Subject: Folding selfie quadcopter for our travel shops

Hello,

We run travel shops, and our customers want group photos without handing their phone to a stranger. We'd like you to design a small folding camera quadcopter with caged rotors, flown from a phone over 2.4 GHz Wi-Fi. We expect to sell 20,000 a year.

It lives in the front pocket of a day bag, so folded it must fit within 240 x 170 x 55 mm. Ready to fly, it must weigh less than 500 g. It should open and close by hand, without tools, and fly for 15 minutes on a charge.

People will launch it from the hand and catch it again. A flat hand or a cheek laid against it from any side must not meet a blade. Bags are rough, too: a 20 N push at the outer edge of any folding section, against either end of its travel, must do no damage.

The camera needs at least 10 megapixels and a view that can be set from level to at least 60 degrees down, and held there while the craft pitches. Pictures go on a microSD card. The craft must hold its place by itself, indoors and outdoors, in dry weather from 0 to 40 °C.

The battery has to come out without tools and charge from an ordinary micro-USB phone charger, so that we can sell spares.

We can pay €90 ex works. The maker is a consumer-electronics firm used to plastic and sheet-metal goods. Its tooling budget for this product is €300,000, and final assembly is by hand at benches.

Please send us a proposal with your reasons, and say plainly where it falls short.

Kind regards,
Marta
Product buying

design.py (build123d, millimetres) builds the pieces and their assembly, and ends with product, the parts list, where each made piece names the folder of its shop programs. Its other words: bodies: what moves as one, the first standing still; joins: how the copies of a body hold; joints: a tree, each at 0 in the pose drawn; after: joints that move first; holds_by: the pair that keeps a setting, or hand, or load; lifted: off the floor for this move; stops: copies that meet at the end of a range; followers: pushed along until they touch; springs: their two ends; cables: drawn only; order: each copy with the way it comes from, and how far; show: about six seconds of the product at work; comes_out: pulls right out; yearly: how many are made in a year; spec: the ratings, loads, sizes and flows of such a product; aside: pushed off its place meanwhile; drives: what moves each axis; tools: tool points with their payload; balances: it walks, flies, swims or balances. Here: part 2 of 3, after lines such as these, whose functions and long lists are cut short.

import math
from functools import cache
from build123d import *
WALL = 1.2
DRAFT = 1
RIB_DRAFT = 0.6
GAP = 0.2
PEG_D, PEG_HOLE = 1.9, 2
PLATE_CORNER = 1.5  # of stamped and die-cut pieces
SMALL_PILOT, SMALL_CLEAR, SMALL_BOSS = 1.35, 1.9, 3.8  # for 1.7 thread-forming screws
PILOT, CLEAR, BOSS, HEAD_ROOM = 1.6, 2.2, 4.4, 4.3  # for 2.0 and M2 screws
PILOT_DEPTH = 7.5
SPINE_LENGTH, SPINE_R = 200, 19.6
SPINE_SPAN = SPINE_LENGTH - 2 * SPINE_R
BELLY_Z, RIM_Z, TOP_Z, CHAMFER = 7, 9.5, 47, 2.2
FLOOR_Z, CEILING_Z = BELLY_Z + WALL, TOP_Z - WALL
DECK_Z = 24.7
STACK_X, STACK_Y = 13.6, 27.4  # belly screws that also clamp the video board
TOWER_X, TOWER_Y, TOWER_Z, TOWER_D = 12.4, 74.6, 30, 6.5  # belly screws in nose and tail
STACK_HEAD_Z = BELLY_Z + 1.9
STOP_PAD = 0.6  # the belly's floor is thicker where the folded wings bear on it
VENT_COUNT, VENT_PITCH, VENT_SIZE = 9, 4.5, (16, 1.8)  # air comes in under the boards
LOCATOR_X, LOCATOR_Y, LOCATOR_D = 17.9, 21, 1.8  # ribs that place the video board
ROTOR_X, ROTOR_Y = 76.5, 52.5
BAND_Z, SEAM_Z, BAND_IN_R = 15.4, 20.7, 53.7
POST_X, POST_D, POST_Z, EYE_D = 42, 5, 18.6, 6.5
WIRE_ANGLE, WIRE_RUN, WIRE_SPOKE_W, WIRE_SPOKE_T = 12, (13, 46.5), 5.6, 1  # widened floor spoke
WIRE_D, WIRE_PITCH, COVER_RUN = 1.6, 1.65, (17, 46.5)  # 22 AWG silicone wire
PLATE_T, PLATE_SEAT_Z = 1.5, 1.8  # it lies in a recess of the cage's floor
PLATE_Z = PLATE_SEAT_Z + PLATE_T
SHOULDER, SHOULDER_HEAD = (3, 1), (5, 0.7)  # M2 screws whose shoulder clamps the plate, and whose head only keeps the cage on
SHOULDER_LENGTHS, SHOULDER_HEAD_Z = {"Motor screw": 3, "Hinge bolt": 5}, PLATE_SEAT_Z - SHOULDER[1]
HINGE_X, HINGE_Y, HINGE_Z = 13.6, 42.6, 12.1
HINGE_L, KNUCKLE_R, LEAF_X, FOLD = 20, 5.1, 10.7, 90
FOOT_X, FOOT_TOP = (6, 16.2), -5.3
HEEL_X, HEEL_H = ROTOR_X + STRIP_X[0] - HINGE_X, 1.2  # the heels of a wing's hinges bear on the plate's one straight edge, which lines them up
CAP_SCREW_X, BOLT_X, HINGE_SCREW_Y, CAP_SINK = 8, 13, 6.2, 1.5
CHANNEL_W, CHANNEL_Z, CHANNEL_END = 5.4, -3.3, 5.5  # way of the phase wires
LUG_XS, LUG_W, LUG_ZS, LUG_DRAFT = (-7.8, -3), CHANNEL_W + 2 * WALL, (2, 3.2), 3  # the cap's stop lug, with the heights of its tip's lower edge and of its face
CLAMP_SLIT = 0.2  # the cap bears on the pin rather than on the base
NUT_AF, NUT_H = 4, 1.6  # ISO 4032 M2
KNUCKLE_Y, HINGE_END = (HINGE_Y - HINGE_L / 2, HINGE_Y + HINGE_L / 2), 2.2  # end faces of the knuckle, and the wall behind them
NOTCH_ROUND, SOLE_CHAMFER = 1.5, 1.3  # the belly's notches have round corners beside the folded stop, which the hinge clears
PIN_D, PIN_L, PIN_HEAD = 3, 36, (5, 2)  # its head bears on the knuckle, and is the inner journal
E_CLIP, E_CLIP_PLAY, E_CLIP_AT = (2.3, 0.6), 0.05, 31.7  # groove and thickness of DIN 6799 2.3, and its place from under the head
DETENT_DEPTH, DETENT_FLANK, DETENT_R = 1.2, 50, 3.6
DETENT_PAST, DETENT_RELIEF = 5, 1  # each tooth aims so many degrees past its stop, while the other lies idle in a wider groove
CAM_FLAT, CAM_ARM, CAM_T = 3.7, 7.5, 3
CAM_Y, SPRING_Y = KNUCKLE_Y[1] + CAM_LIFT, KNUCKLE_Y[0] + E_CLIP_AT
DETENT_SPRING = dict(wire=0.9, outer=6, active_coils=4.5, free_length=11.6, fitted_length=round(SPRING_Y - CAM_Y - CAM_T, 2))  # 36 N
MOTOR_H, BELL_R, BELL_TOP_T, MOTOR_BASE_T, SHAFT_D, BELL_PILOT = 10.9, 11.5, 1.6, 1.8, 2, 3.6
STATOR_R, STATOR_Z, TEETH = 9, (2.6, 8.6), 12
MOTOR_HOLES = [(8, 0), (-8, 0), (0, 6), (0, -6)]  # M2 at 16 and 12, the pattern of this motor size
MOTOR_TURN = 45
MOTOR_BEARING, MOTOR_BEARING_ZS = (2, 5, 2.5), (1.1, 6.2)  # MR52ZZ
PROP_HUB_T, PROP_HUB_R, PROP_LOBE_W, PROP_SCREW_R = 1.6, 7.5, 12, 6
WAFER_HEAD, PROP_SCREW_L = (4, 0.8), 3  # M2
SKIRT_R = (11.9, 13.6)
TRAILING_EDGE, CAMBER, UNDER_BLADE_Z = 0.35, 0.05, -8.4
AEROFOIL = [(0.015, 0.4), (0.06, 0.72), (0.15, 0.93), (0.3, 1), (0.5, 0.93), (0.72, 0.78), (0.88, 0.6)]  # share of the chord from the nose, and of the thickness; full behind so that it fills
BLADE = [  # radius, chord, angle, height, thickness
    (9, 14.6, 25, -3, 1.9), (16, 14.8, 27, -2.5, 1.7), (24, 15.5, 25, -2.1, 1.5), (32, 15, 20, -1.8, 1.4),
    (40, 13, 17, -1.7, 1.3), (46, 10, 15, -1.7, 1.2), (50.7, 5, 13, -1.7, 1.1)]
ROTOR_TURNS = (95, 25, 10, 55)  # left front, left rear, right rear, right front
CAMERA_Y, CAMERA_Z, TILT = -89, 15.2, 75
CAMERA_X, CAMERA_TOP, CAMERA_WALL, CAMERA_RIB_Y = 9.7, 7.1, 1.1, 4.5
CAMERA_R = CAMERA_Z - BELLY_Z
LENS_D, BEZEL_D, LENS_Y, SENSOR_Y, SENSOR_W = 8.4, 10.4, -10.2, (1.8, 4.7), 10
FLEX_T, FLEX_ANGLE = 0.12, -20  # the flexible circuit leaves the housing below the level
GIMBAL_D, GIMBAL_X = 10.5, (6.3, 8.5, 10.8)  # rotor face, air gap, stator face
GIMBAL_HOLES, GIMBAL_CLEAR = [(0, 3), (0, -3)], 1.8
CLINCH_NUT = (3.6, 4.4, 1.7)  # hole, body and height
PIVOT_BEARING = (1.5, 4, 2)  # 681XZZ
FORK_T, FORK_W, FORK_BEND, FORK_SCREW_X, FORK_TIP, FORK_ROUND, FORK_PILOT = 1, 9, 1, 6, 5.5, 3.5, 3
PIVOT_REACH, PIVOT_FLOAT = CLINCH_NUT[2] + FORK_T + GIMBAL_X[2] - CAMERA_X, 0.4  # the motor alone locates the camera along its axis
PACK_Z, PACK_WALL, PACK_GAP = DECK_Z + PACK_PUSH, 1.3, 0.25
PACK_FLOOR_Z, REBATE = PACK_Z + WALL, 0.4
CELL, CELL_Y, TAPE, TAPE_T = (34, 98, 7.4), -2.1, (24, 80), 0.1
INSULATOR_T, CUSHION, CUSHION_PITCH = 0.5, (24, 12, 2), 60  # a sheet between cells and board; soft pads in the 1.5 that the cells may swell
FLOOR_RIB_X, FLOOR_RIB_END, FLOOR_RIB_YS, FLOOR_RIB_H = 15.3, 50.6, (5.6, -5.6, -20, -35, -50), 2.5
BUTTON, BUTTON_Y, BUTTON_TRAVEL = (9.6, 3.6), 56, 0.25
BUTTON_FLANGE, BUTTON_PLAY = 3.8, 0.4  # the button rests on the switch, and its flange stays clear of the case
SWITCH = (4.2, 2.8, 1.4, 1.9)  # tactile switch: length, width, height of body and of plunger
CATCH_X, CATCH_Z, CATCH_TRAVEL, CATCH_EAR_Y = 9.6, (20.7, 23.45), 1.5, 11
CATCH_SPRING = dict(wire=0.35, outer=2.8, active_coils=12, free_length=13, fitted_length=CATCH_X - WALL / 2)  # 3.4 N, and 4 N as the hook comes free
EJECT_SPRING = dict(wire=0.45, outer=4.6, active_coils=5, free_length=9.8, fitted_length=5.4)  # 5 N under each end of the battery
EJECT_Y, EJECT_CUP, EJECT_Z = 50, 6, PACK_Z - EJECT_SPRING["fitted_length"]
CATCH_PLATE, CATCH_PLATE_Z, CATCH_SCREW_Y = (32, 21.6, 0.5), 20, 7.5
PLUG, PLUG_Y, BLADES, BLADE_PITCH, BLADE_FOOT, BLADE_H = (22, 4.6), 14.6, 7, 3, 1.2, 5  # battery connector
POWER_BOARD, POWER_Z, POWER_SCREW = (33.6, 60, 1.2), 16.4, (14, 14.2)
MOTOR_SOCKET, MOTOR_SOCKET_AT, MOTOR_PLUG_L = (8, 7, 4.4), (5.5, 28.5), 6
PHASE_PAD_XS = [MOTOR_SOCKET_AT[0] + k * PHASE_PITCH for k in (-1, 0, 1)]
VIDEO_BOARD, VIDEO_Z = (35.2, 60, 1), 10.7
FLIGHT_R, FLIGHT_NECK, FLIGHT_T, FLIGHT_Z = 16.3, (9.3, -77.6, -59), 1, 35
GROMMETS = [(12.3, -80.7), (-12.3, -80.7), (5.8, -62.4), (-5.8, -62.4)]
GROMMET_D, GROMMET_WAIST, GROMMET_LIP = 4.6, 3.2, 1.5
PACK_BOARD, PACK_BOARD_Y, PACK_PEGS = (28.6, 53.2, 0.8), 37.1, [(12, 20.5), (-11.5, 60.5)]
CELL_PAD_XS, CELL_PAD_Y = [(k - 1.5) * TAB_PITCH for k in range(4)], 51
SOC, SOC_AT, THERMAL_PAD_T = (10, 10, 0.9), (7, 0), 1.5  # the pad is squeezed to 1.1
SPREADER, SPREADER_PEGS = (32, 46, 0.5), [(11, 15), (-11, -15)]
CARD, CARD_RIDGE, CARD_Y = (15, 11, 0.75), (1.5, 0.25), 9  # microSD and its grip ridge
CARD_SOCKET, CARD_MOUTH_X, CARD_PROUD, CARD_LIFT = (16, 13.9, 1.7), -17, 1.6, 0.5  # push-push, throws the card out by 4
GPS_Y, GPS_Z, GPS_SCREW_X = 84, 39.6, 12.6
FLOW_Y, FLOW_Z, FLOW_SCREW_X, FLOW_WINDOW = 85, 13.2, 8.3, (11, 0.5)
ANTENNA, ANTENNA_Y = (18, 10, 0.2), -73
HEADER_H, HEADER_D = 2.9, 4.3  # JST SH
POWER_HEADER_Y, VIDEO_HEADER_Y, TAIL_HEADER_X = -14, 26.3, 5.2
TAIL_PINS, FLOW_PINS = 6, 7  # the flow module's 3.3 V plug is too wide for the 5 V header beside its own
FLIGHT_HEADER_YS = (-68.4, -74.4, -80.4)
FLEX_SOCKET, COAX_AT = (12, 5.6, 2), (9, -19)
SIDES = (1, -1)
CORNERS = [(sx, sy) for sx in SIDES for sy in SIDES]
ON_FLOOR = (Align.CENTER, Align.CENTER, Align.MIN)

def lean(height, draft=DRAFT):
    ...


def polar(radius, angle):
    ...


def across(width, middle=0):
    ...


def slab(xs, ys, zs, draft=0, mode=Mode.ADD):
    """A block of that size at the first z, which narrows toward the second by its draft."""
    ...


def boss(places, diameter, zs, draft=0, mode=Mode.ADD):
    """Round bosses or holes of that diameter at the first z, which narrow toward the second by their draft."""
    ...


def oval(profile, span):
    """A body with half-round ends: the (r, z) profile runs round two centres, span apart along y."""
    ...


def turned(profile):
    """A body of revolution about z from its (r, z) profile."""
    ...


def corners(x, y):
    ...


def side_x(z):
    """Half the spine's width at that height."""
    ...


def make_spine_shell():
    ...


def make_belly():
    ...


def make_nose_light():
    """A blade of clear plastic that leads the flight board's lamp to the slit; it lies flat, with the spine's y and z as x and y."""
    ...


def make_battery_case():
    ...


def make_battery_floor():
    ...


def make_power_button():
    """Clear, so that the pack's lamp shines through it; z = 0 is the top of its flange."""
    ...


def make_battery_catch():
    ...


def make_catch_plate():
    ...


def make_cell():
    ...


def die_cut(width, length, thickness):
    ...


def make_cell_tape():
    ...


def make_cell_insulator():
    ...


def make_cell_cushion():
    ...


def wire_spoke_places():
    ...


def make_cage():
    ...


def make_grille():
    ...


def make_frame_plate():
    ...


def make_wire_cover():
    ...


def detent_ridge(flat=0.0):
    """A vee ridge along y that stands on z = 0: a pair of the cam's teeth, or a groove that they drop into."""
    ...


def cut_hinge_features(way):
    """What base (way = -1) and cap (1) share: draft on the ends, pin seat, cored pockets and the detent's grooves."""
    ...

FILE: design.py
def make_hinge_base():
    sole = PLATE_Z - HINGE_Z
    screws = [(CAP_SCREW_X, side * HINGE_SCREW_Y) for side in SIDES]
    bolts = [(BOLT_X, side * HINGE_SCREW_Y) for side in SIDES]
    with BuildPart() as base:
        with BuildSketch(Plane.XZ):
            with BuildLine():
                CenterArc((0, 0), KNUCKLE_R, 180, 90)
                Polyline((0, -KNUCKLE_R), (FOOT_X[0], -KNUCKLE_R), (FOOT_X[0] + 0.1, sole - HEEL_H), (HEEL_X - 0.02, sole - HEEL_H), (HEEL_X, sole),
                         (FOOT_X[1] - 0.5, sole), (FOOT_X[1] - 0.05, sole + 0.5), (FOOT_X[1], FOOT_TOP), (LEAF_X, FOOT_TOP), (LEAF_X - 0.06, 0), (-KNUCKLE_R, 0))
            make_face()
        extrude(amount=HINGE_L / 2 + 1, both=True)
        cut_hinge_features(-1)
        with BuildSketch(Plane.YZ.offset(FOOT_X[0])):
            with Locations((0, -KNUCKLE_R)), GridLocations(HINGE_L, 0, 2, 1):
                RegularPolygon(SOLE_CHAMFER, 4)
        extrude(amount=NOTCH_ROUND - FOOT_X[0], mode=Mode.SUBTRACT)
        cut_wire_channel()
        boss(screws, SMALL_PILOT, (0, -PILOT_DEPTH), mode=Mode.SUBTRACT)
        boss(bolts, CLEAR, (sole, FOOT_TOP), mode=Mode.SUBTRACT)
        add(nut_pockets(), mode=Mode.SUBTRACT)
    return base.part


def nut_pockets():
    with BuildPart() as pockets:  # for ISO 4032 M2 nuts
        with BuildSketch(Plane.XY.offset(FOOT_TOP)):
            with Locations(*[(BOLT_X, side * HINGE_SCREW_Y) for side in SIDES]):
                RegularPolygon(NUT_AF / 2 + 0.05, 6, major_radius=False, rotation=30)
        extrude(amount=-NUT_H - GAP)
    return pockets.part


def cut_wire_channel(mode=Mode.SUBTRACT):
    slab((-KNUCKLE_R - 2, CHANNEL_END + 1), across(CHANNEL_W), (CHANNEL_Z, 0.5), -RIB_DRAFT, mode)
    slab((CHANNEL_END, FOOT_X[1] + 2), across(CHANNEL_W - 0.1), (PLATE_Z - HINGE_Z, 0.5), -RIB_DRAFT, mode)


def stop_lug():
    """Folded, it meets the shell's ribs as the base meets the belly: the two hold the wing as a couple, which spares the pin's seats. The wires pass under its slope."""
    (tip, root), (edge, face) = LUG_XS, LUG_ZS
    with BuildPart() as lug:
        with BuildSketch(Plane.XZ):
            Polygon((root, 0), (-KNUCKLE_R, 0), (tip + lean(edge, LUG_DRAFT), edge), (tip, face), (root, face), align=None)
        extrude(amount=LUG_W, both=True)
        slab(LUG_XS, across(LUG_W), (0, face), LUG_DRAFT, Mode.INTERSECT)
    return lug.part


def make_hinge_cap():
    screws = [(CAP_SCREW_X, side * HINGE_SCREW_Y) for side in SIDES]
    with BuildPart() as cap:
        with BuildSketch(Plane.XZ):
            with BuildLine():
                CenterArc((0, 0), KNUCKLE_R, 90, 90)
                Polyline((-KNUCKLE_R, 0), (LEAF_X - 0.06, 0), (LEAF_X - 0.15, KNUCKLE_R - 0.4), (LEAF_X - 0.55, KNUCKLE_R), (0, KNUCKLE_R))
            make_face()
        extrude(amount=HINGE_L / 2 + 1, both=True)
        cut_hinge_features(1)
        add(stop_lug())
        slab((-KNUCKLE_R - 1, LEAF_X + 1), across(HINGE_L + 2), (0, CLAMP_SLIT), mode=Mode.SUBTRACT)
        slab((-KNUCKLE_R + 2.4, LEAF_X - WALL - 0.2), across(CHANNEL_W), (0, KNUCKLE_R - 2.2), RIB_DRAFT, Mode.SUBTRACT)
        boss(screws, 3.5, (KNUCKLE_R, KNUCKLE_R - CAP_SINK), mode=Mode.SUBTRACT)
        boss(screws, SMALL_CLEAR, (0, KNUCKLE_R), mode=Mode.SUBTRACT)
    return cap.part


def make_detent_cam():
    """Its two arms bear on the belly and on the shell's wall, so that it only slides. The teeth point to +z."""
    with BuildPart() as cam:
        with BuildSketch():
            Polygon((-CAM_ARM, -CAM_FLAT), (CAM_FLAT - 1.4, -CAM_FLAT), (CAM_FLAT, -CAM_FLAT + 1.4), (CAM_FLAT, CAM_ARM), (CAM_FLAT - 2.4, CAM_ARM), (-CAM_ARM, -CAM_FLAT + 2.4), align=None)
            Circle(CAM_FLAT - 0.05)
        extrude(amount=-CAM_T)
        with BuildPart(mode=Mode.PRIVATE) as teeth:
            add([Rot(Z=turn) * detent_ridge() for turn in (DETENT_PAST, -FOLD - DETENT_PAST)])
            boss([(0, 0)], 2 * DETENT_R, (-0.1, DETENT_DEPTH - 0.12), mode=Mode.INTERSECT)
        add(teeth.part)
        boss([(0, 0)], PIN_D + 0.15, (-CAM_T - 2, 2), mode=Mode.SUBTRACT)
    return cam.part


def make_spring(wire, outer, fitted_length, **_):
    with BuildPart() as spring:
        with BuildSketch():
            Circle(outer / 2)
            Circle(outer / 2 - wire, mode=Mode.SUBTRACT)
        extrude(amount=fitted_length)
    return spring.part


def make_detent_spring():
    return make_spring(**DETENT_SPRING)


def make_catch_spring():
    return make_spring(**CATCH_SPRING)


def make_eject_spring():
    return make_spring(**EJECT_SPRING)


def pin_profile():
    """The hinge pin as it is headed; z = 0 is under its head."""
    shank, (head, height) = PIN_D / 2, (PIN_HEAD[0] / 2, PIN_HEAD[1])
    return [(0, -PIN_L), (shank - 0.25, -PIN_L), (shank, 0.25 - PIN_L), (shank, 0), (head - 0.2, 0), (head, 0.2), (head, height - 0.2), (head - 0.2, height), (0, height)]


def make_hinge_pin():
    groove, width = E_CLIP[0], E_CLIP[1] + E_CLIP_PLAY
    with BuildPart() as pin:
        add(turned(pin_profile()))
        with BuildSketch(Plane.XY.offset(-E_CLIP_AT - E_CLIP[1])):
            Circle(PIN_D)
            Circle(groove / 2, mode=Mode.SUBTRACT)
        extrude(amount=width, mode=Mode.SUBTRACT)
    return pin.part


# ---------------------------------------------------------------- rotors

def blade_line(radius, chord, angle, height, hand):
    """Trailing edge, middle and leading edge of the blade's mean line at that radius."""
    y, z = polar(chord / 2, angle)
    return [Vector(radius, -hand * y, height - z), Vector(radius, 0, height + CAMBER * chord), Vector(radius, hand * y, height + z)]


def blade_body(hand):
    """One cambered, twisted blade along +x, with a round nose and a thin trailing edge."""
    with BuildPart() as blade:
        sections = []
        for *line, thickness in BLADE:
            mean = Edge.make_three_point_arc(*blade_line(*line, hand)[::-1])
            stations = [*AEROFOIL, (1, TRAILING_EDGE / thickness)]
            upper, lower = ([mean @ along + Vector(0, 0, way * share * thickness / 2) for along, share in stations] for way in SIDES)
            steps = [math.sqrt(along) for along, _ in stations]
            skin = Edge.make_spline([*upper[::-1], mean @ 0, *lower], parameters=[*[-step for step in steps[::-1]], 0, *steps])
            sections.append(Face(Wire([skin, Edge.make_line(lower[-1], upper[-1])])))
        loft(sections)
    return blade.part


def under_blade(hand):
    """All that lies under a blade's mean surface, which runs on a little past its edges and its tip."""
    with BuildPart() as room:
        sections = []
        for *line, _ in BLADE:
            back, middle, front = (p + Vector(0.3 * (line[0] == BLADE[-1][0]), 0, 0) for p in blade_line(*line, hand))
            back, front = (edge + (edge - middle).normalized() * 1.8 for edge in (back, front))
            with BuildLine(mode=Mode.PRIVATE) as outline:
                ThreePointArc(back, middle, front)
                Polyline(front, (front.X, front.Y + hand, UNDER_BLADE_Z), (back.X, back.Y - hand, UNDER_BLADE_Z), back)
            sections.append(Face(Wire(outline.edges())))
        loft(sections)
    return room.part


def make_propeller(hand):
    """A three-lobed cap for the bell, from which the blades hang; hand 1 turns anticlockwise."""
    heights = (PROP_HUB_T, UNDER_BLADE_Z + 1)
    with BuildPart() as arm:
        slab((0, SKIRT_R[1] + 1), across(PROP_LOBE_W - 0.2), heights, -RIB_DRAFT)
        boss([(0, 0)], 2 * SKIRT_R[1], heights, -RIB_DRAFT, Mode.INTERSECT)
        add(under_blade(hand), mode=Mode.SUBTRACT)
        add(blade_body(hand))
        boss([(0, 0)], 2 * SKIRT_R[0], (0, UNDER_BLADE_Z), -RIB_DRAFT, Mode.SUBTRACT)
    with BuildPart() as propeller:
        boss([(0, 0)], 2 * PROP_HUB_R, (0, PROP_HUB_T))
        with PolarLocations(0, 3):
            add(arm.part)
        screws = [(0, side * PROP_SCREW_R) for side in SIDES]
        boss(screws, CLEAR, (0, PROP_HUB_T), mode=Mode.SUBTRACT)
        boss([(0, 0)], BELL_PILOT + 0.05, (0, PROP_HUB_T), mode=Mode.SUBTRACT)
        boss([(0, 0)], BELL_PILOT + 0.65, (0, 0.3), 45, Mode.SUBTRACT)
    return propeller.part


def make_propeller_ccw():
    return make_propeller(1)


def make_propeller_cw():
    return make_propeller(-1)


def make_motor_stator():
    """Foot, bearing tube and the twelve-tooth stack."""
    with BuildPart() as stator:
        boss([(0, 0)], 21, (0, MOTOR_BASE_T))
        boss([(0, 0)], 6.5, (0, MOTOR_BEARING_ZS[1] + MOTOR_BEARING[2]))
        with BuildSketch(Plane.XY.offset(STATOR_Z[0])):
            Circle(4.3)
            with PolarLocations(6.4, TEETH):
                Rectangle(4.6, 1.2)
            with PolarLocations(STATOR_R - 0.45, TEETH):
                Rectangle(0.6, 3.2)
        extrude(amount=STATOR_Z[1] - STATOR_Z[0])
        boss([(0, 0)], 4, (0, MOTOR_H), mode=Mode.SUBTRACT)
        boss([(0, 0)], MOTOR_BEARING[1], (0, MOTOR_BEARING_ZS[0] + MOTOR_BEARING[2]), mode=Mode.SUBTRACT)
        boss([(0, 0)], MOTOR_BEARING[1], (MOTOR_BEARING_ZS[1], MOTOR_H), mode=Mode.SUBTRACT)
        boss(MOTOR_HOLES, 2, (0, MOTOR_BASE_T), mode=Mode.SUBTRACT)
    return stator.part


def make_motor_winding():
    with BuildPart() as coil:
        with BuildSketch(Plane.YZ.offset(4.7)):
            with Locations((0, sum(STATOR_Z) / 2)):
                RectangleRounded(2.3, STATOR_Z[1] - STATOR_Z[0] + 0.9, 0.6)
                Rectangle(1.2, STATOR_Z[1] - STATOR_Z[0], mode=Mode.SUBTRACT)
        extrude(amount=3.5)
    with BuildPart() as winding:
        with PolarLocations(0, TEETH):
            add(coil.part)
        add(turned([(4.4, STATOR_Z[1]), (5, STATOR_Z[1]), (5, STATOR_Z[1] + 0.35), (4.4, STATOR_Z[1] + 0.35)]))
    return winding.part


def make_motor_bell():
    """Bell with its fourteen magnets and the propeller's pilot, the shaft and the shaft's clip."""
    under, low = MOTOR_H - BELL_TOP_T, MOTOR_BASE_T + 0.4
    shaft, pilot, top = SHAFT_D / 2, BELL_PILOT / 2, MOTOR_H + PROP_HUB_T
    with BuildPart() as bell:
        add(turned([(0, 0.3), (1.7, 0.3), (1.7, MOTOR_BEARING_ZS[0]), (shaft, MOTOR_BEARING_ZS[0]), (shaft, MOTOR_BEARING_ZS[1] + MOTOR_BEARING[2]), (1.5, MOTOR_BEARING_ZS[1] + MOTOR_BEARING[2]),
                    (1.5, under), (BELL_R - 0.9, under), (BELL_R - 0.9, low), (BELL_R, low), (BELL_R, MOTOR_H - 0.8), (BELL_R - 0.8, MOTOR_H),
                    (pilot, MOTOR_H), (pilot, top), (pilot - 0.2, top + 0.2), (shaft, top + 0.2), (shaft, top + 0.4), (shaft - 0.2, top + 0.6), (0, top + 0.6)]))
        with BuildSketch(Plane.XY.offset(STATOR_Z[0])):
            with PolarLocations(STATOR_R + 0.95, 14):
                Rectangle(1.4, 3.4)
        extrude(amount=STATOR_Z[1] - STATOR_Z[0])
        with BuildSketch(Plane.XY.offset(under - 0.5)):  # cooling windows, between the propeller's lobes
            with PolarLocations(BELL_R - 1.8, 3, start_angle=60):
                Trapezoid(10.5, 5.4, 62, rotation=90)
        extrude(amount=BELL_TOP_T + 0.5, mode=Mode.SUBTRACT)
        boss([(0, side * PROP_SCREW_R) for side in SIDES], 2, (under, MOTOR_H), mode=Mode.SUBTRACT)
    return bell.part


def bearing_ring(inner, outer, width):
    return turned([(inner / 2, 0.1), (inner / 2 + 0.1, 0), (outer / 2 - 0.1, 0), (outer / 2, 0.1), (outer / 2, width - 0.1), (outer / 2 - 0.1, width), (inner / 2 + 0.1, width), (inner / 2, width - 0.1)])


def make_motor_bearing():
    bore, outer, width = MOTOR_BEARING
    return bearing_ring(bore + 0.04, outer, width)


# ---------------------------------------------------------------- camera

@cache
def camera_body(inset=0.0):
    """The housing's outer body, or what lies inset inside it: the nose's own contour in front, round about the axis behind."""
    radius, top = CAMERA_R - inset, CAMERA_TOP - inset
    with BuildPart() as body:
        for side in SIDES:
            with BuildSketch(Plane.YZ):
                Circle(radius)
                with Locations((-8, 0)):
                    Rectangle(16, 2 * radius)
                with Locations((0, top + 5)):
                    Rectangle(40, 10, mode=Mode.SUBTRACT)
            extrude(amount=CAMERA_X - inset, dir=(side, 0, 0), taper=RIB_DRAFT)
        with Locations((0, -CAMERA_Y, -CAMERA_Z)):
            add(nose_contour(inset), mode=Mode.INTERSECT)
    return body.part


def nose_contour(inset):
    edge = inset * math.tan(math.radians(22.5))
    under = 2 * CHAMFER / (RIM_Z - BELLY_Z)
    return oval([(0, BELLY_Z + inset - 2), (SPINE_R - CHAMFER - edge - under, BELLY_Z + inset - 2), (SPINE_R - inset, RIM_Z + edge), (side_x(DECK_Z) - inset, DECK_Z), (0, DECK_Z)], SPINE_SPAN)


def cut_camera_openings(mode=Mode.SUBTRACT):
    """Lens bezel and the slot of the flexible circuit, both on the seam."""
    front = -SPINE_LENGTH / 2 - CAMERA_Y
    with Locations(Rot(X=90)):
        add(turned([(0, 6), (LENS_D / 2 + 0.05, 6), (LENS_D / 2 + 0.05, -LENS_Y - 0.2), (BEZEL_D / 2, -front - 0.3), (BEZEL_D / 2, -front + 1), (0, -front + 1)]), mode=mode)
    with Locations(Rot(X=FLEX_ANGLE) * Pos(0, CAMERA_R - 0.5, 0)):
        Box(6.4, 3, 1.2, mode=mode)


def round_x(places, diameter, xs, mode=Mode.ADD, draft=0):
    """Bosses or holes along x, at (y, z) places, which widen toward +x by their draft."""
    length = abs(xs[1] - xs[0])
    with Locations(*[(sum(xs) / 2, y, z) for y, z in places]):
        if draft:
            Cone(diameter / 2, diameter / 2 + lean(length, draft), length, rotation=(0, 90, 0), mode=mode)
        else:
            Cylinder(diameter / 2, length, rotation=(0, 90, 0), mode=mode)


def camera_half(side):
    with BuildPart() as half:
        add(camera_body())
        add(camera_body(CAMERA_WALL), mode=Mode.SUBTRACT)
        cut_camera_openings()
        split(bisect_by=Plane.YZ, keep=Keep.TOP if side > 0 else Keep.BOTTOM)
    return half.part


def make_camera_left():
    with BuildPart() as half:
        add(camera_half(1))
        round_x([(0, 0)], GIMBAL_D + 0.6 + 2, (GIMBAL_X[0] - CAMERA_WALL, CAMERA_X - 0.5), draft=DRAFT)  # well of the gimbal motor
        round_x([(0, 0)], GIMBAL_D + 0.6, (GIMBAL_X[0], CAMERA_X), Mode.SUBTRACT, DRAFT)
        round_x(GIMBAL_HOLES, GIMBAL_CLEAR, (0, CAMERA_X), Mode.SUBTRACT)
    return half.part


def make_camera_right():
    _, outer, width = PIVOT_BEARING
    with BuildPart() as half:
        add(camera_half(-1))
        for wall in (CAMERA_TOP - CAMERA_WALL, CAMERA_WALL - CAMERA_R):  # ribs whose tips locate the other half
            way = math.copysign(1, wall)
            with BuildPart(mode=Mode.PRIVATE) as rib:
                with BuildSketch(Plane.YZ.offset(0.5 - CAMERA_X)):
                    with Locations((-CAMERA_RIB_Y, wall - way * 0.5)):
                        Rectangle(WALL + 0.2, 1.8)
                extrude(amount=CAMERA_X + 0.7, taper=RIB_DRAFT)
                slab((0, 2), across(4, -CAMERA_RIB_Y), (wall - way * 0.1, wall + way), mode=Mode.SUBTRACT)
            add(rib.part)
        round_x([(0, 0)], outer + 2.4, (-CAMERA_X + 0.5, -CAMERA_X + width + CAMERA_WALL))  # seat of the bearing
        round_x([(0, 0)], outer + 0.06, (-CAMERA_X, -CAMERA_X + width), Mode.SUBTRACT)
        round_x([(0, 0)], outer - 1, (-CAMERA_X, -CAMERA_X + width + CAMERA_WALL), Mode.SUBTRACT)
    return half.part


def make_camera_module():
    """M8 lens barrel on its sensor block, looking along +z."""
    with BuildPart() as module:
        add(turned([(0, -SENSOR_Y[0]), (3.6, -SENSOR_Y[0]), (3.6, 5), (LENS_D / 2, 5.4), (LENS_D / 2, -LENS_Y), (3.6, -LENS_Y), (3.6, -LENS_Y - 0.8), (0, -LENS_Y - 0.8)]))
        slab(across(SENSOR_W), across(SENSOR_W), (-SENSOR_Y[1], -SENSOR_Y[0]))
    return module.part


def make_camera_lens():
    with BuildPart() as lens:
        with BuildSketch(Plane.XZ):
            with BuildLine():
                Polyline((0, -LENS_Y + 0.3), (0, -LENS_Y - 0.8), (3.6, -LENS_Y - 0.8), (3.6, -LENS_Y - 0.3))
                RadiusArc((3.6, -LENS_Y - 0.3), (0, -LENS_Y + 0.3), -11.1)
            make_face()
        revolve(axis=Axis.Z)
    return lens.part


def make_gimbal_rotor():
    with BuildPart() as rotor:
        round_x([(0, 0)], GIMBAL_D, GIMBAL_X[:2])
        round_x([(0, 0)], 1.5, (GIMBAL_X[1], GIMBAL_X[2] - 0.3))
        round_x(GIMBAL_HOLES, 1.6, GIMBAL_X[:2], Mode.SUBTRACT)
    return rotor.part


def make_gimbal_stator():
    with BuildPart() as stator:
        round_x([(0, 0)], GIMBAL_D - 0.5, (GIMBAL_X[1] + 0.05, GIMBAL_X[2]))
        round_x([(0, 0)], 1.54, GIMBAL_X[1:], Mode.SUBTRACT)
        round_x(GIMBAL_HOLES, 1.6, GIMBAL_X[1:], Mode.SUBTRACT)
    return stator.part


def make_gimbal_fork():
    """Hangs from the flight board; its origin is on the pitch axis."""
    inner, top = GIMBAL_X[2], FLIGHT_Z - CAMERA_Z
    with BuildPart() as fork:
        with BuildSketch(Plane.XZ):
            RectangleRounded(2 * (inner + FORK_T), 2 * top, FORK_BEND + FORK_T)
            RectangleRounded(2 * inner, 2 * (top - FORK_T), FORK_BEND, mode=Mode.SUBTRACT)
        extrude(amount=FORK_W / 2, both=True)
        with BuildSketch(Plane.YZ):
            with Locations((0, top)):
                RectangleRounded(FORK_W, 2 * (top + FORK_TIP), FORK_ROUND)
        extrude(amount=2 * inner, both=True, mode=Mode.INTERSECT)
        round_x(GIMBAL_HOLES, GIMBAL_CLEAR, (inner, inner + FORK_T), Mode.SUBTRACT)
        round_x([(0, 0)], CLINCH_NUT[0], (-inner - FORK_T, -inner), Mode.SUBTRACT)
        boss([(side * FORK_SCREW_X, 0) for side in SIDES], CLINCH_NUT[0], (top - FORK_T, top), mode=Mode.SUBTRACT)
        boss([(0, 0)], FORK_PILOT, (top - FORK_T, top), mode=Mode.SUBTRACT)
    return fork.part


def make_pivot_screw():
    """A pan head M2 screw whose dog point carries the bearing; its origin is under the head."""
    reach, point = PIVOT_REACH, PIVOT_BEARING[0] / 2
    with BuildPart() as screw:
        add(turned([(0, -reach - PIVOT_BEARING[2]), (point - 0.15, -reach - PIVOT_BEARING[2]), (point, -reach - PIVOT_BEARING[2] + 0.15), (point, -reach + PIVOT_FLOAT), (1, -reach + PIVOT_FLOAT), (1, 0), (1.75, 0), (1.75, 0.7), (1.4, 1), (0, 1)]))
        slab(across(4), across(0.5), (0.5, 1), mode=Mode.SUBTRACT)
    return screw.part


def make_pivot_inner_ring():
    bore, outer, width = PIVOT_BEARING
    return bearing_ring(bore, (bore + outer) / 2 - 0.04, width)


def make_pivot_outer_ring():
    bore, outer, width = PIVOT_BEARING
    return bearing_ring((bore + outer) / 2, outer, width)


# ---------------------------------------------------------------- boards

def board(plan, thickness):
    with BuildPart() as laminate:
        extrude(plan, amount=thickness)
    return laminate.part


def make_power_board():
    width, length, thickness = POWER_BOARD
    with BuildSketch() as plan:
        RectangleRounded(width, length, 1)
        for sx, sy in CORNERS:  # way for the bosses of the video board
            with Locations((sx * (STACK_X + 2), sy * (STACK_Y + 2))):
                RectangleRounded(9.6, 9.6, 2, mode=Mode.SUBTRACT)
        with Locations(*corners(*POWER_SCREW)):
            Circle(SMALL_CLEAR / 2, mode=Mode.SUBTRACT)
    return board(plan.sketch, thickness)


def make_video_board():
    width, length, thickness = VIDEO_BOARD
    with BuildSketch() as plan:
        RectangleRounded(width, length, 2)
        with Locations(*corners(STACK_X, STACK_Y)):
            Circle(CLEAR / 2, mode=Mode.SUBTRACT)
        with Locations(*corners(LOCATOR_X, LOCATOR_Y)):
            Circle((LOCATOR_D + GAP) / 2, mode=Mode.SUBTRACT)
    return board(plan.sketch, thickness)

def make_flight_board():
    """In the spine's own x and y."""
    neck, shoulder, end = FLIGHT_NECK
    with BuildSketch() as plan:
        with Locations((0, -SPINE_SPAN / 2)):
            Circle(FLIGHT_R)
        with Locations((0, shoulder)):
            Rectangle(40, 40, align=(Align.CENTER, Align.MIN), mode=Mode.SUBTRACT)
            Rectangle(2 * neck, end - shoulder, align=(Align.CENTER, Align.MIN))
        fillet([v for v in plan.vertices() if v.Y > shoulder - 0.1], 1)
        with Locations(*GROMMETS):
            Circle(GROMMET_WAIST / 2, mode=Mode.SUBTRACT)
        with Locations(*[(side * FORK_SCREW_X, CAMERA_Y) for side in SIDES]):
            Circle(CLEAR / 2, mode=Mode.SUBTRACT)
    return board(plan.sketch, FLIGHT_T)


def make_pack_board():
    """In the spine's own x and y."""
    width, length, thickness = PACK_BOARD
    with BuildSketch() as plan:
        with Locations((0, PACK_BOARD_Y)):
            RectangleRounded(width, length, 1)
        with Locations(*PACK_PEGS):
            Circle(PEG_HOLE / 2, mode=Mode.SUBTRACT)
    return board(plan.sketch, thickness)


def open_vents():
    """The belly's middle vents that go on through the heat spreader: all but those under the processor."""
    ys = [(k - (VENT_COUNT - 1) / 2) * VENT_PITCH for k in range(VENT_COUNT)]
    return [(0, y) for y in ys if abs(y - SOC_AT[1]) > SOC[1] / 2 + VENT_SIZE[1]]


def make_heat_spreader():
    with BuildPart() as plate:
        with BuildSketch():
            RectangleRounded(*SPREADER[:2], PLATE_CORNER)
            with Locations(*SPREADER_PEGS):
                Circle(PEG_HOLE / 2, mode=Mode.SUBTRACT)
            with Locations(*open_vents()):
                SlotOverall(*VENT_SIZE, mode=Mode.SUBTRACT)
        extrude(amount=SPREADER[2])
    return plate.part


def make_thermal_pad():
    return die_cut(*SOC[:2], THERMAL_PAD_T)


def make_flow_window():
    with BuildPart() as window:
        Cylinder(FLOW_WINDOW[0] / 2, FLOW_WINDOW[1], align=ON_FLOOR)
    return window.part


# ---------------------------------------------------------------- bought parts

def make_box(size):
    with BuildPart() as part:
        Box(*size, align=ON_FLOOR)
    return part.part


def make_header(pins, upright=False):
    """A JST SH header with its keyed plug in it; the lead leaves toward -y, or upward."""
    depth, height = (HEADER_H, HEADER_D) if upright else (HEADER_D, HEADER_H)
    with BuildPart() as header:
        Box(pins + 2, depth, height, align=ON_FLOOR)
        if upright:
            slab(across(pins + 1), across(depth - 0.6), (height, height + 1.5))
        else:
            slab(across(pins + 1), (-depth / 2 - 1.5, -depth / 2), (0.3, height - 0.3))
    return header.part


def make_motor_socket():
    """A shrouded three-pole socket with its keyed plug in it; the wires leave toward +y."""
    width, depth, height = MOTOR_SOCKET
    with BuildPart() as socket:
        Box(*MOTOR_SOCKET, align=ON_FLOOR)
        slab(across(width - 0.4), (depth / 2, depth / 2 + MOTOR_PLUG_L), (0.4, height - 0.8))
        slab(across(2), (depth / 2, depth / 2 + MOTOR_PLUG_L - 2), (height - 0.8, height))  # latch
    return socket.part


def blade_xs():
    return [(k - (BLADES - 1) / 2) * BLADE_PITCH for k in range(BLADES)]


def make_battery_socket():
    """On the pack, so that the live contacts lie hidden; it hangs from z = 0."""
    depth = PACK_FLOOR_Z - POWER_Z - POWER_BOARD[2] - BLADE_FOOT - 2 * GAP
    with BuildPart() as socket:
        slab(across(PLUG[0]), across(PLUG[1]), (0, -depth))
        for x in blade_xs():
            slab(across(0.6, x), across(3.2), (-depth, -depth + BLADE_H + 0.5), mode=Mode.SUBTRACT)
    return socket.part


def make_battery_plug():
    with BuildPart() as plug:
        Box(*PLUG, BLADE_FOOT, align=ON_FLOOR)
        for x in blade_xs():
            slab(across(0.6, x), across(3), (BLADE_FOOT, BLADE_FOOT + BLADE_H))
    return plug.part


def make_switch_body():
    with BuildPart() as body:
        Box(*SWITCH[:3], align=ON_FLOOR)
        boss([(0, 0)], 2.3, (0.4, SWITCH[2] - 0.2), mode=Mode.SUBTRACT)
        boss([(0, 0)], 1.6, (0.4, SWITCH[2]), mode=Mode.SUBTRACT)
    return body.part


def make_switch_plunger():
    """The switch's dome holds its collar up against the cover."""
    with BuildPart() as plunger:
        boss([(0, 0)], 2.2, (0.4 + BUTTON_TRAVEL, SWITCH[2] - 0.2))
        boss([(0, 0)], 1.55, (0.4 + BUTTON_TRAVEL, SWITCH[3]))
    return plunger.part


def make_card_socket():
    """Open toward -x, with its mouth at x = 0."""
    length, width, height = CARD_SOCKET
    with BuildPart() as socket:
        slab((0, length), across(width), (0, height))
        slab((-1, CARD[0] - CARD_PROUD), across(CARD[1]), (CARD_LIFT, CARD_LIFT + CARD[2] - 0.03), mode=Mode.SUBTRACT)  # its spring contacts bear on the card
    return socket.part


def make_memory_card():
    with BuildPart() as card:
        slab((0, CARD[0]), across(CARD[1]), (0, CARD[2]))
        slab((0, CARD_RIDGE[0]), across(CARD[1]), (CARD[2], CARD[2] + CARD_RIDGE[1]))
    return card.part


def make_coax_socket():
    with BuildPart() as socket:
        Box(2.6, 2.6, 0.4, align=ON_FLOOR)
        boss([(0, 0)], 2.4, (0.4, 2.2))
    return socket.part


def make_satellite_module():
    with BuildPart() as module:
        with BuildSketch():
            Rectangle(19.4, 19.4)
            SlotCenterToCenter(2 * GPS_SCREW_X, 5)
            with GridLocations(2 * GPS_SCREW_X, 0, 2, 1):
                Circle(SMALL_CLEAR / 2, mode=Mode.SUBTRACT)
        extrude(amount=1)
        with BuildSketch(Plane.XY.offset(1)):  # ceramic patch
            RectangleRounded(18, 18, 2)
        extrude(amount=4)
        slab(across(14), across(12, 2), (0, -2))  # shield can
    return module.part


def make_flow_module():
    with BuildPart() as module:
        with BuildSketch():
            RectangleRounded(22, 12, 1.5)
            with GridLocations(2 * FLOW_SCREW_X, 0, 2, 1):
                Circle(SMALL_CLEAR / 2, mode=Mode.SUBTRACT)
        extrude(amount=0.8)
        slab(across(8), across(8), (0, -2))  # sensor and lens
        boss([(0, 0)], 6, (-2, FLOOR_Z + FLOW_WINDOW[1] + 0.3 - FLOW_Z))
    return module.part


def make_grommet():
    outer, waist, bore = GROMMET_D / 2, GROMMET_WAIST / 2, SMALL_CLEAR / 2
    top = FLIGHT_T + GROMMET_LIP
    return turned([(bore, -GROMMET_LIP), (outer - 0.4, -GROMMET_LIP), (outer, -GROMMET_LIP + 0.4), (outer, 0), (waist, 0), (waist, FLIGHT_T), (outer, FLIGHT_T), (outer, top - 0.4), (outer - 0.4, top), (bore, top)])


def pan_screw(d, length, head, height, point):
    """Pan head with a cross recess; the origin is under the head."""
    with BuildPart() as screw:
        add(turned([(0, -length), (point[0] / 2, -length), (d / 2, -length + point[1]), (d / 2, 0), (head / 2, 0), (head / 2, 0.55 * height), (0.33 * head, height), (0, height)]))
        for xs, ys in ((across(0.55 * head), across(0.22 * d)), (across(0.22 * d), across(0.55 * head))):
            slab(xs, ys, (height, 0.45 * height), 5, Mode.SUBTRACT)
    return screw.part


def make_tapping_screw(d, length):
    return pan_screw(d, length, round(1.9 * d, 1), 0.83 * d, (0.2 * d, 0.8 * d))


def make_machine_screw(d, length):
    return pan_screw(d, length, 2 * d, 0.8 * d, (0.75 * d, 0.12 * d))


def make_propeller_screw():
    return pan_screw(2, PROP_SCREW_L, *WAFER_HEAD, (1.5, 0.24))


def make_shoulder_screw(length):
    with BuildPart() as screw:
        add(pan_screw(2, SHOULDER[1] + length, *SHOULDER_HEAD, (1.5, 0.24)))
        boss([(0, 0)], SHOULDER[0], (0, -SHOULDER[1]))
    return screw.part


def make_clinch_nut():
    """Its shank fills the sheet, which lies under z = 0."""
    hole, body, height = CLINCH_NUT
    return turned([(1, -FORK_T), (hole / 2, -FORK_T), (hole / 2, 0), (body / 2, 0), (body / 2, height - 0.2), (body / 2 - 0.2, height), (1, height)])


def make_e_clip():
    """DIN 6799, open toward +x."""
    groove, thickness = E_CLIP
    with BuildPart() as clip:
        with BuildSketch():
            Circle(3)
            Circle(groove / 2, mode=Mode.SUBTRACT)
            Rectangle(4, 0.84 * groove, align=(Align.MIN, Align.CENTER), mode=Mode.SUBTRACT)
        extrude(amount=thickness)
    return clip.part


def make_nut():
    with BuildPart() as nut:
        with BuildSketch():
            RegularPolygon(NUT_AF / 2, 6, major_radius=False)
            Circle(1, mode=Mode.SUBTRACT)
        extrude(amount=NUT_H)
    return nut.part


# ---------------------------------------------------------------- places

WINGS = [Pos(ROTOR_X, 0, 0), Pos(-ROTOR_X, 0, 0) * Rot(Z=180)]  # left, right: the same wing, turned about
ENDS = [(wing, side) for wing in WINGS for side in (-1, 1)]
MOTORS = [wing * Pos(0, side * ROTOR_Y, PLATE_Z) for wing, side in ENDS]
STATORS = [motor * Rot(Z=MOTOR_TURN) for motor in MOTORS]
BELLS = [Pos(motor.position) * Rot(Z=turn) for motor, turn in zip(MOTORS, ROTOR_TURNS)]
HINGES = [wing * Pos(HINGE_X - ROTOR_X, side * HINGE_Y, HINGE_Z) for wing, side in ENDS]
CAMERA = Pos(0, CAMERA_Y, CAMERA_Z)
CATCHES = [Rot(Z=0), Rot(Z=180)]
UPWARD = Rot(X=180)
INSULATOR_Z = PACK_FLOOR_Z + FLOOR_RIB_H
CELL_ZS = [INSULATOR_Z + INSULATOR_T + TAPE_T + k * (CELL[2] + TAPE_T) for k in (0, 1)]
PACK_TOP_Z, POWER_TOP_Z, VIDEO_TOP_Z = PACK_FLOOR_Z + PACK_BOARD[2], POWER_Z + POWER_BOARD[2], VIDEO_Z + VIDEO_BOARD[2]
FLEX_Y = -VIDEO_BOARD[1] / 2 + FLEX_SOCKET[1] / 2 + 0.6


def on_pin(wing, side, y):
    """On a hinge's axis, y from the middle of the spine, with z pointing back at the middle."""
    return wing * Location(Plane((HINGE_X - ROTOR_X, side * y, HINGE_Z), x_dir=(1, 0, 0) if side > 0 else (0, 0, -1), z_dir=(0, -side, 0)))


if __name__ == "__main__":
    cage, grille, frame_plate, wire_cover = make_cage(), make_grille(), make_frame_plate(), make_wire_cover()
    hinge_base, hinge_cap, hinge_pin, detent_cam, detent_spring = make_hinge_base(), make_hinge_cap(), make_hinge_pin(), make_detent_cam(), make_detent_spring()
    stator, winding, bell, motor_bearing = make_motor_stator(), make_motor_winding(), make_motor_bell(), make_motor_bearing()
    propeller_cw, propeller_ccw = make_propeller_cw(), make_propeller_ccw()
    catch, catch_spring, cell, cell_tape, grommet, nut = make_battery_catch(), make_catch_spring(), make_cell(), make_cell_tape(), make_grommet(), make_nut()
    motor_screw, hinge_bolt = (make_shoulder_screw(length) for length in SHOULDER_LENGTHS.values())
    propeller_screw, motor_socket, eject_spring, cell_cushion = make_propeller_screw(), make_motor_socket(), make_eject_spring(), make_cell_cushion()
    fork_screw, clinch_nut, e_clip = make_machine_screw(2, 4), make_clinch_nut(), make_e_clip()
    gimbal_screw, belly_screw = make_machine_screw(1.6, 3), make_tapping_screw(2, 8)
    long_screw, short_screw = make_tapping_screw(1.7, 8), make_tapping_screw(1.7, 5)
    assembly = Compound(children=[
        Location() * make_spine_shell(),  # Spine shell-1
        Location() * make_belly(),  # Belly-1
        *[Pos(x, y, STACK_HEAD_Z) * UPWARD * belly_screw for x, y in corners(STACK_X, STACK_Y)],  # Belly screw
        *[Pos(x, y, TOWER_Z - WALL) * UPWARD * belly_screw for x, y in corners(TOWER_X, TOWER_Y)],  # Belly screw
        Location(Plane.YZ) * make_nose_light(),  # Nose light-1
        *[place * catch for place in CATCHES],  # Battery catch
        *[place * Pos(WALL / 2, 0, sum(CATCH_Z) / 2) * Rot(Y=90) * catch_spring for place in CATCHES],  # Catch spring
        *[Pos(0, side * EJECT_Y, EJECT_Z) * eject_spring for side in SIDES],  # Eject spring
        Pos(0, 0, CATCH_PLATE_Z) * make_catch_plate(),  # Catch plate-1
        *[Pos(0, side * CATCH_SCREW_Y, CATCH_PLATE_Z) * UPWARD * make_tapping_screw(1.7, 4) for side in SIDES],  # Catch screw
        Pos(0, 0, POWER_Z) * make_power_board(),  # Power board-1
        *[Pos(x, y, POWER_Z) * UPWARD * short_screw for x, y in corners(*POWER_SCREW)],  # Board screw
        Pos(0, PLUG_Y, POWER_TOP_Z) * make_battery_plug(),  # Battery plug-1
        Pos(0, POWER_HEADER_Y, POWER_TOP_Z) * make_header(10),  # Ten-way header-1
        *[Pos(x, y, POWER_TOP_Z) * Rot(Z=0 if y > 0 else 180) * motor_socket for x, y in corners(*MOTOR_SOCKET_AT)],  # Motor socket
        Pos(0, 0, VIDEO_Z) * make_video_board(),  # Video board-1
        Pos(0, -VIDEO_HEADER_Y, VIDEO_TOP_Z) * make_header(8),  # Eight-way header-1
        Pos(TAIL_HEADER_X, VIDEO_HEADER_Y, VIDEO_TOP_Z) * Rot(Z=180) * make_header(TAIL_PINS),  # Six-way header-1
        Pos(-TAIL_HEADER_X, VIDEO_HEADER_Y, VIDEO_TOP_Z) * Rot(Z=180) * make_header(FLOW_PINS),  # Seven-way header-1
        Pos(*COAX_AT, VIDEO_TOP_Z) * make_coax_socket(),  # Antenna socket-1
        Pos(0, FLEX_Y, VIDEO_Z) * UPWARD * make_box(FLEX_SOCKET),  # Flex socket-1
        Pos(CARD_MOUTH_X, CARD_Y, VIDEO_Z) * UPWARD * make_card_socket(),  # Card socket-1
        Pos(CARD_MOUTH_X - CARD_PROUD, CARD_Y, VIDEO_Z - CARD_LIFT) * UPWARD * make_memory_card(),  # Memory card-1
        Pos(*SOC_AT, VIDEO_Z) * UPWARD * make_box(SOC),  # Camera processor-1
        Pos(*SOC_AT, FLOOR_Z + SPREADER[2]) * make_thermal_pad(),  # Thermal pad-1
        Pos(0, 0, FLOOR_Z) * make_heat_spreader(),  # Heat spreader-1
        Pos(0, FLOW_Y, FLOOR_Z) * make_flow_window(),  # Flow window-1
        Pos(0, FLOW_Y, FLOW_Z) * make_flow_module(),  # Flow module-1
        *[Pos(side * FLOW_SCREW_X, FLOW_Y, FLOW_Z + 0.8) * short_screw for side in SIDES],  # Board screw
        Pos(0, GPS_Y, GPS_Z) * make_satellite_module(),  # Satellite module-1
        *[Pos(side * GPS_SCREW_X, GPS_Y, GPS_Z) * UPWARD * short_screw for side in SIDES],  # Board screw
        Pos(0, ANTENNA_Y, CEILING_Z) * UPWARD * make_box(ANTENNA),  # Antenna-1
        Pos(0, 0, FLIGHT_Z) * make_flight_board(),  # Flight board-1
        Pos(0, FLIGHT_HEADER_YS[0], FLIGHT_Z) * UPWARD * make_header(10, True),  # Ten-way upright header-1
        Pos(0, FLIGHT_HEADER_YS[1], FLIGHT_Z) * UPWARD * make_header(8, True),  # Eight-way upright header-1
        Pos(0, FLIGHT_HEADER_YS[2], FLIGHT_Z) * UPWARD * make_header(6, True),  # Six-way upright header-1
        *[Pos(x, y, FLIGHT_Z) * grommet for x, y in GROMMETS],  # Grommet
        *[Pos(x, y, FLIGHT_Z - GROMMET_LIP) * UPWARD * long_screw for x, y in GROMMETS],  # Grommet screw
        CAMERA * make_gimbal_fork(),  # Gimbal fork-1
        *[Pos(side * FORK_SCREW_X, CAMERA_Y, FLIGHT_Z + FLIGHT_T) * fork_screw for side in SIDES],  # Fork screw
        CAMERA * make_gimbal_stator(),  # Gimbal stator-1
        CAMERA * make_gimbal_rotor(),  # Gimbal rotor-1
        *[CAMERA * Pos(GIMBAL_X[0] - CAMERA_WALL, y, z) * Rot(Y=-90) * gimbal_screw for y, z in GIMBAL_HOLES],  # Gimbal screw
        *[CAMERA * Pos(GIMBAL_X[2] + FORK_T, y, z) * Rot(Y=90) * gimbal_screw for y, z in GIMBAL_HOLES],  # Gimbal screw
        CAMERA * Pos(-GIMBAL_X[2] - FORK_T, 0, 0) * Rot(Y=-90) * clinch_nut,  # Clinch nut-1
        *[Pos(side * FORK_SCREW_X, CAMERA_Y, FLIGHT_Z - FORK_T) * UPWARD * clinch_nut for side in SIDES],  # Clinch nut
        CAMERA * Pos(-CAMERA_X - PIVOT_REACH, 0, 0) * Rot(Y=-90) * make_pivot_screw(),  # Pivot screw-1
        CAMERA * Pos(-CAMERA_X, 0, 0) * Rot(Y=90) * make_pivot_inner_ring(),  # Pivot inner ring-1
        CAMERA * Pos(-CAMERA_X, 0, 0) * Rot(Y=90) * make_pivot_outer_ring(),  # Pivot outer ring-1
        CAMERA * make_camera_left(),  # Camera left-1
        CAMERA * make_camera_right(),  # Camera right-1
        CAMERA * Rot(X=90) * make_camera_module(),  # Camera module-1
        CAMERA * Rot(X=90) * make_camera_lens(),  # Camera lens-1
        Location() * make_battery_case(),  # Battery case-1
        Location() * make_battery_floor(),  # Battery floor-1
        *[Pos(0, CELL_Y, z) * cell for z in CELL_ZS],  # Cell
        *[Pos(0, CELL_Y, z - TAPE_T) * cell_tape for z in CELL_ZS],  # Cell tape
        Pos(0, CELL_Y, INSULATOR_Z) * make_cell_insulator(),  # Cell insulator-1
        *[Pos(0, CELL_Y + side * CUSHION_PITCH / 2, CELL_ZS[1] + CELL[2]) * cell_cushion for side in SIDES],  # Cell cushion
        Pos(0, 0, PACK_FLOOR_Z) * make_pack_board(),  # Pack board-1
        Pos(0, PLUG_Y, PACK_FLOOR_Z) * make_battery_socket(),  # Battery socket-1
        Pos(0, BUTTON_Y, PACK_TOP_Z) * make_switch_body(),  # Power switch-1
        Pos(0, BUTTON_Y, PACK_TOP_Z) * make_switch_plunger(),  # Switch plunger-1
        Pos(0, BUTTON_Y, TOP_Z - PACK_WALL - BUTTON_PLAY) * make_power_button(),  # Power button-1
        *[wing * cage for wing in WINGS],  # Cage
        *[wing * grille for wing in WINGS],  # Grille
        *[wing * Pos(side * POST_X, 0, SEAM_Z + 0.5) * long_screw for wing in WINGS for side in SIDES],  # Grille screw
        *[wing * Pos(0, 0, PLATE_SEAT_Z) * frame_plate for wing in WINGS],  # Frame plate
        *[wing * place * Pos(COVER_RUN[0], 0, PLATE_Z) * wire_cover for wing in WINGS for place in wire_spoke_places()[::-1]],  # Wire cover
        *[place * stator for place in STATORS],  # Motor stator
        *[place * winding for place in STATORS],  # Motor winding
        *[place * Pos(0, 0, z) * motor_bearing for place in STATORS for z in MOTOR_BEARING_ZS],  # Motor bearing
        *[place * bell for place in BELLS],  # Motor bell
        *[place * Pos(x, y, SHOULDER_HEAD_Z - PLATE_Z) * UPWARD * motor_screw for place in STATORS for x, y in MOTOR_HOLES],  # Motor screw
        *[place * Pos(0, 0, MOTOR_H) * propeller_cw for place in BELLS[0::2]],  # Propeller CW
        *[place * Pos(0, 0, MOTOR_H) * propeller_ccw for place in BELLS[1::2]],  # Propeller CCW
        *[place * Pos(0, side * PROP_SCREW_R, MOTOR_H + PROP_HUB_T) * propeller_screw for place in BELLS for side in SIDES],  # Propeller screw
        *[place * hinge_base for place in HINGES],  # Hinge base
        *[place * hinge_cap for place in HINGES],  # Hinge cap
        *[on_pin(*end, KNUCKLE_Y[0]) * hinge_pin for end in ENDS],  # Hinge pin
        *[place * Pos(CAP_SCREW_X, side * HINGE_SCREW_Y, KNUCKLE_R - CAP_SINK) * long_screw for place in HINGES for side in SIDES],  # Cap screw
        *[place * Pos(BOLT_X, side * HINGE_SCREW_Y, SHOULDER_HEAD_Z - HINGE_Z) * UPWARD * hinge_bolt for place in HINGES for side in SIDES],  # Hinge bolt
        *[place * Pos(BOLT_X, side * HINGE_SCREW_Y, FOOT_TOP - NUT_H - GAP) * Rot(Z=30) * nut for place in HINGES for side in SIDES],  # Hinge nut
        *[on_pin(*end, CAM_Y) * detent_cam for end in ENDS],  # Detent cam
        *[on_pin(*end, SPRING_Y) * detent_spring for end in ENDS],  # Detent spring
        *[on_pin(*end, SPRING_Y + E_CLIP[1]) * Rot(Z=-45) * e_clip for end in ENDS],  # Hinge clip
    ])


# ---------------------------------------------------------------- product

PAINT, BLACK, CLEAR_PLASTIC, SCREW_FINISH = "#575452 paint", "#1c1c1f plastic", "#dfe0f5 plastic", "blackened steel"
MOTOR = "brushless outrunner motor 1806, 2500 rpm/V, 7.6 V 40 W"
GIMBAL_MOTOR = "brushless gimbal motor 10.5 x 4.5 with Hall angle sensor, 5 V 0.5 W"
CAMERA_MODULE = "camera module 12 MP 1/2.5 inch with 147 degree M8 lens and flex tail, 3.3 V 0.3 W"
PIVOT = "ball bearing 681XZZ 1.5 x 4 x 2"
TACT_SWITCH = "tactile switch KMR231, 3 N"
WING_NAMES = ["left wing", "right wing"]
ROTOR_NAMES = ["left front", "left rear", "right rear", "right front"]
UPRIGHT_HEADERS = [f"{ways}-way upright header-1" for ways in ("Ten", "Eight", "Six")]
UP, DOWN = [0, 0, 1], [0, 0, -1]


def made(name, material, finish, **more):
    return {name: {"folder": name.lower().replace(" ", "_"), "material": material, "finish": finish, **more}}


def bought(name, article, finish=None, **more):
    return {name: {"bought": article, **({"finish": finish} if finish else {}), **more}}


def tapped(d, pitch, ends):
    return [{"male": False, "d": d, "pitch": pitch, "from": list(start), "to": list(end)} for start, end in ends]


def threaded(length, start=0):
    return [{"male": True, "d": 2, "pitch": 0.4, "from": [0, 0, -start], "to": [0, 0, -start - length]}]


def copies(name, count, group=0):
    """The names of count copies; each further group takes the next ones."""
    return [f"{name}-{group * count + k + 1}" for k in range(count)]


def put(names, way=None, travel=30):
    return {"put": [names] if isinstance(names, str) else names, **({"from": list(way), "travel": travel} if way else {})}


def propeller_of(k):
    return f"Propeller {'CCW' if k % 2 else 'CW'}-{k // 2 + 1}"


def motor_of(k):
    return [f"Motor stator-{k + 1}", f"Motor winding-{k + 1}", *copies("Motor bearing", 2, k)]


def hinge_of(k):
    return [f"Hinge base-{k + 1}", f"Hinge cap-{k + 1}", f"Hinge pin-{k + 1}", f"Hinge clip-{k + 1}", *copies("Cap screw", 2, k), *copies("Hinge nut", 2, k), *copies("Hinge bolt", 2, k)]


def wing_of(w):
    own = [f"Cage-{w + 1}", f"Grille-{w + 1}", f"Frame plate-{w + 1}", *copies("Grille screw", 2, w), *copies("Wire cover", 2, w), *copies("Motor screw", 8, w)]
    return own + [name for k in (2 * w, 2 * w + 1) for name in motor_of(k) + hinge_of(k)]


def signs(k):
    """Which side and which end of the craft that rotor and its hinge lie at."""
    return [math.copysign(1, v) for v in (MOTORS[k].position.X, MOTORS[k].position.Y)]


def wing_steps(w):
    steps = [put(f"Cage-{w + 1}"), put(f"Frame plate-{w + 1}", UP)]
    for k in (2 * w, 2 * w + 1):
        sx, sy = signs(k)
        opening = (on_pin(*ENDS[k], 0) * Pos(*polar(1, -45))).position - on_pin(*ENDS[k], 0).position
        hinge = [put(f"Hinge base-{k + 1}"), put(copies("Hinge nut", 2, k), UP), put(f"Hinge pin-{k + 1}", UP), put(f"Hinge cap-{k + 1}", UP), put(copies("Cap screw", 2, k), UP),
                 *[put(name, (0, sy, 0)) for name in (f"Detent cam-{k + 1}", f"Detent spring-{k + 1}")], put(f"Hinge clip-{k + 1}", [round(-v, 3) for v in opening], 8)]
        steps += [put([*motor_of(k), f"Motor bell-{k + 1}"], UP), put(copies("Motor screw", 4, k), DOWN),
                  {"group": f"hinge {k + 1}", "steps": hinge}, put(f"@hinge {k + 1}", (-sx, 0, 0)), put(copies("Hinge bolt", 2, k), DOWN),
                  put(f"Wire cover-{k + 1}", UP), put(propeller_of(k), UP), put(copies("Propeller screw", 2, k), UP)]
    return steps + [put(f"Grille-{w + 1}", UP), put(copies("Grille screw", 2, w), UP)]


def lead(d, finish, *points):
    """A cable through (place, direction) points on the spine, or (body, place, direction) points."""
    points = [point if len(point) == 3 else ("spine", *point) for point in points]
    return {"d": d, "finish": finish, "through": [[body, [round(v, 2) for v in place], [round(v, 3) for v in way]] for body, place, way in points]}


def phase_wire(k, phase):
    """From a motor's foot along the widened spoke and through the hinge under its pin, and up between the stop lug and the keel; then a free loop, which takes the folding, and back to the motor's plug."""
    (sx, sy), wing, aside = signs(k), WING_NAMES[k // 2], (phase - 1) * WIRE_PITCH
    run, low, high = polar(-1, WIRE_ANGLE), PLATE_Z + WIRE_D / 2 + 0.05, HINGE_Z + CHANNEL_Z + WIRE_D / 2 + 0.1
    points = [(wing, (ROTOR_X + r * run[0] + aside * run[1], ROTOR_Y + r * run[1] - aside * run[0], low), (*run, 0)) for r in (10.5, WIRE_RUN[1])]
    points += [(wing, (x, HINGE_Y + aside, z), (-1, 0, 0)) for x, z in ((HINGE_X + FOOT_X[1] - 0.5, low), (HINGE_X + CHANNEL_END - 1, high))]
    points += [(wing, (HINGE_X - 4, HINGE_Y + aside, HINGE_Z - 1.7), (-1, 0, 0.2))]
    points += [("spine", (3.8 + aside, 52.5, 14.5), (0.1, 1, -0.4)), ("spine", (5.5 + aside, 57.5, 18), (0.3, 0, 1)), ("spine", (6.7 + aside, 50.5, 22.3), (0, -1, 0)),
               ("spine", (PHASE_PAD_XS[phase], MOTOR_SOCKET_AT[1] + MOTOR_SOCKET[1] / 2 + MOTOR_PLUG_L, POWER_TOP_Z + 2), (0, -1, 0))]
    return lead(WIRE_D, ("black rubber", "red rubber", "white rubber")[phase], *[(body, (sx * p[0], sy * p[1], p[2]), (sx * v[0], sy * v[1], v[2])) for body, p, v in points])


def cell_tab(pad):
    """Sleeved down to its pad, and soldered there before the case goes on."""
    x, z = CELL_PAD_XS[pad], CELL_ZS[pad // 2] + CELL[2] / 2
    end = CELL_Y + CELL[1] / 2
    return lead(0.3, "nickel", ("battery", (x, end, z), (0, 1, 0)), ("battery", (x, end + 1.6, z - 1.6), DOWN), ("battery", (x, end + 1.6, PACK_TOP_Z + 2), DOWN), ("battery", (x, CELL_PAD_Y + 1, PACK_TOP_Z + 0.2), (0, 1, 0)))


def camera_flex():
    """Out of the housing's back and up in a service loop, which is 11 longer than the straight way and of which the tilt takes 5; then along the belly."""
    way = (0, *polar(1, FLEX_ANGLE))
    inside, outside = ((0, CAMERA_Y + r * way[1], CAMERA_Z + r * way[2]) for r in (SENSOR_Y[1] + 0.3, CAMERA_R + 0.5))
    return lead(FLEX_T, "#b5651d plastic", ("camera", inside, way), ("camera", outside, way), ((0, -74, 15.5), (0, 0.25, 1)), ((0, -69.5, 21), AFT), ((0, -65, 15), (0, 0.2, -1)),
                ((0, -58, FLOOR_Z + STOP_PAD + 0.3), AFT), ((0, FLEX_Y - FLEX_SOCKET[1] / 2, VIDEO_Z - 1), AFT))


AFT, FORWARD = (0, 1, 0), (0, -1, 0)
PLUG_REACH, PLUG_LOW_Z = HEADER_D / 2 + 1.5, FLIGHT_Z - HEADER_D - 1.5
LINK_Z, UNDER_CUP_Z = VIDEO_TOP_Z + HEADER_H / 2, EJECT_Z - WALL - 1

product = {
    "name": "Folding caged selfie quadcopter",
    "yearly": 20000,
    "pieces": {
        **made("Spine shell", "ABS", PAINT), **made("Belly", "ABS", PAINT), **made("Nose light", "PC", CLEAR_PLASTIC),
        **made("Battery catch", "ABS", PAINT), **made("Catch spring", "spring steel", "steel"), **made("Eject spring", "spring steel", "steel"), **made("Catch plate", "aluminium 5052-H32", "aluminium"),
        **made("Battery case", "PC-ABS V0", PAINT), **made("Battery floor", "PC-ABS V0", BLACK), **made("Power button", "PC", CLEAR_PLASTIC), **made("Cell tape", "PET", "clear"),
        **made("Cell insulator", "PC", BLACK), **made("Cell cushion", "foam", "black foam"),
        **made("Cage", "ABS", PAINT), **made("Grille", "ABS", PAINT), **made("Wire cover", "PVC", BLACK),
        **made("Frame plate", "aluminium 7075-T6", "black anodised"),
        **made("Hinge base", "PA6-GF30", "#575452 plastic"), **made("Hinge cap", "PA6-GF30", "#575452 plastic"), **made("Hinge pin", "bolt steel 23MnB4", "zinc"),
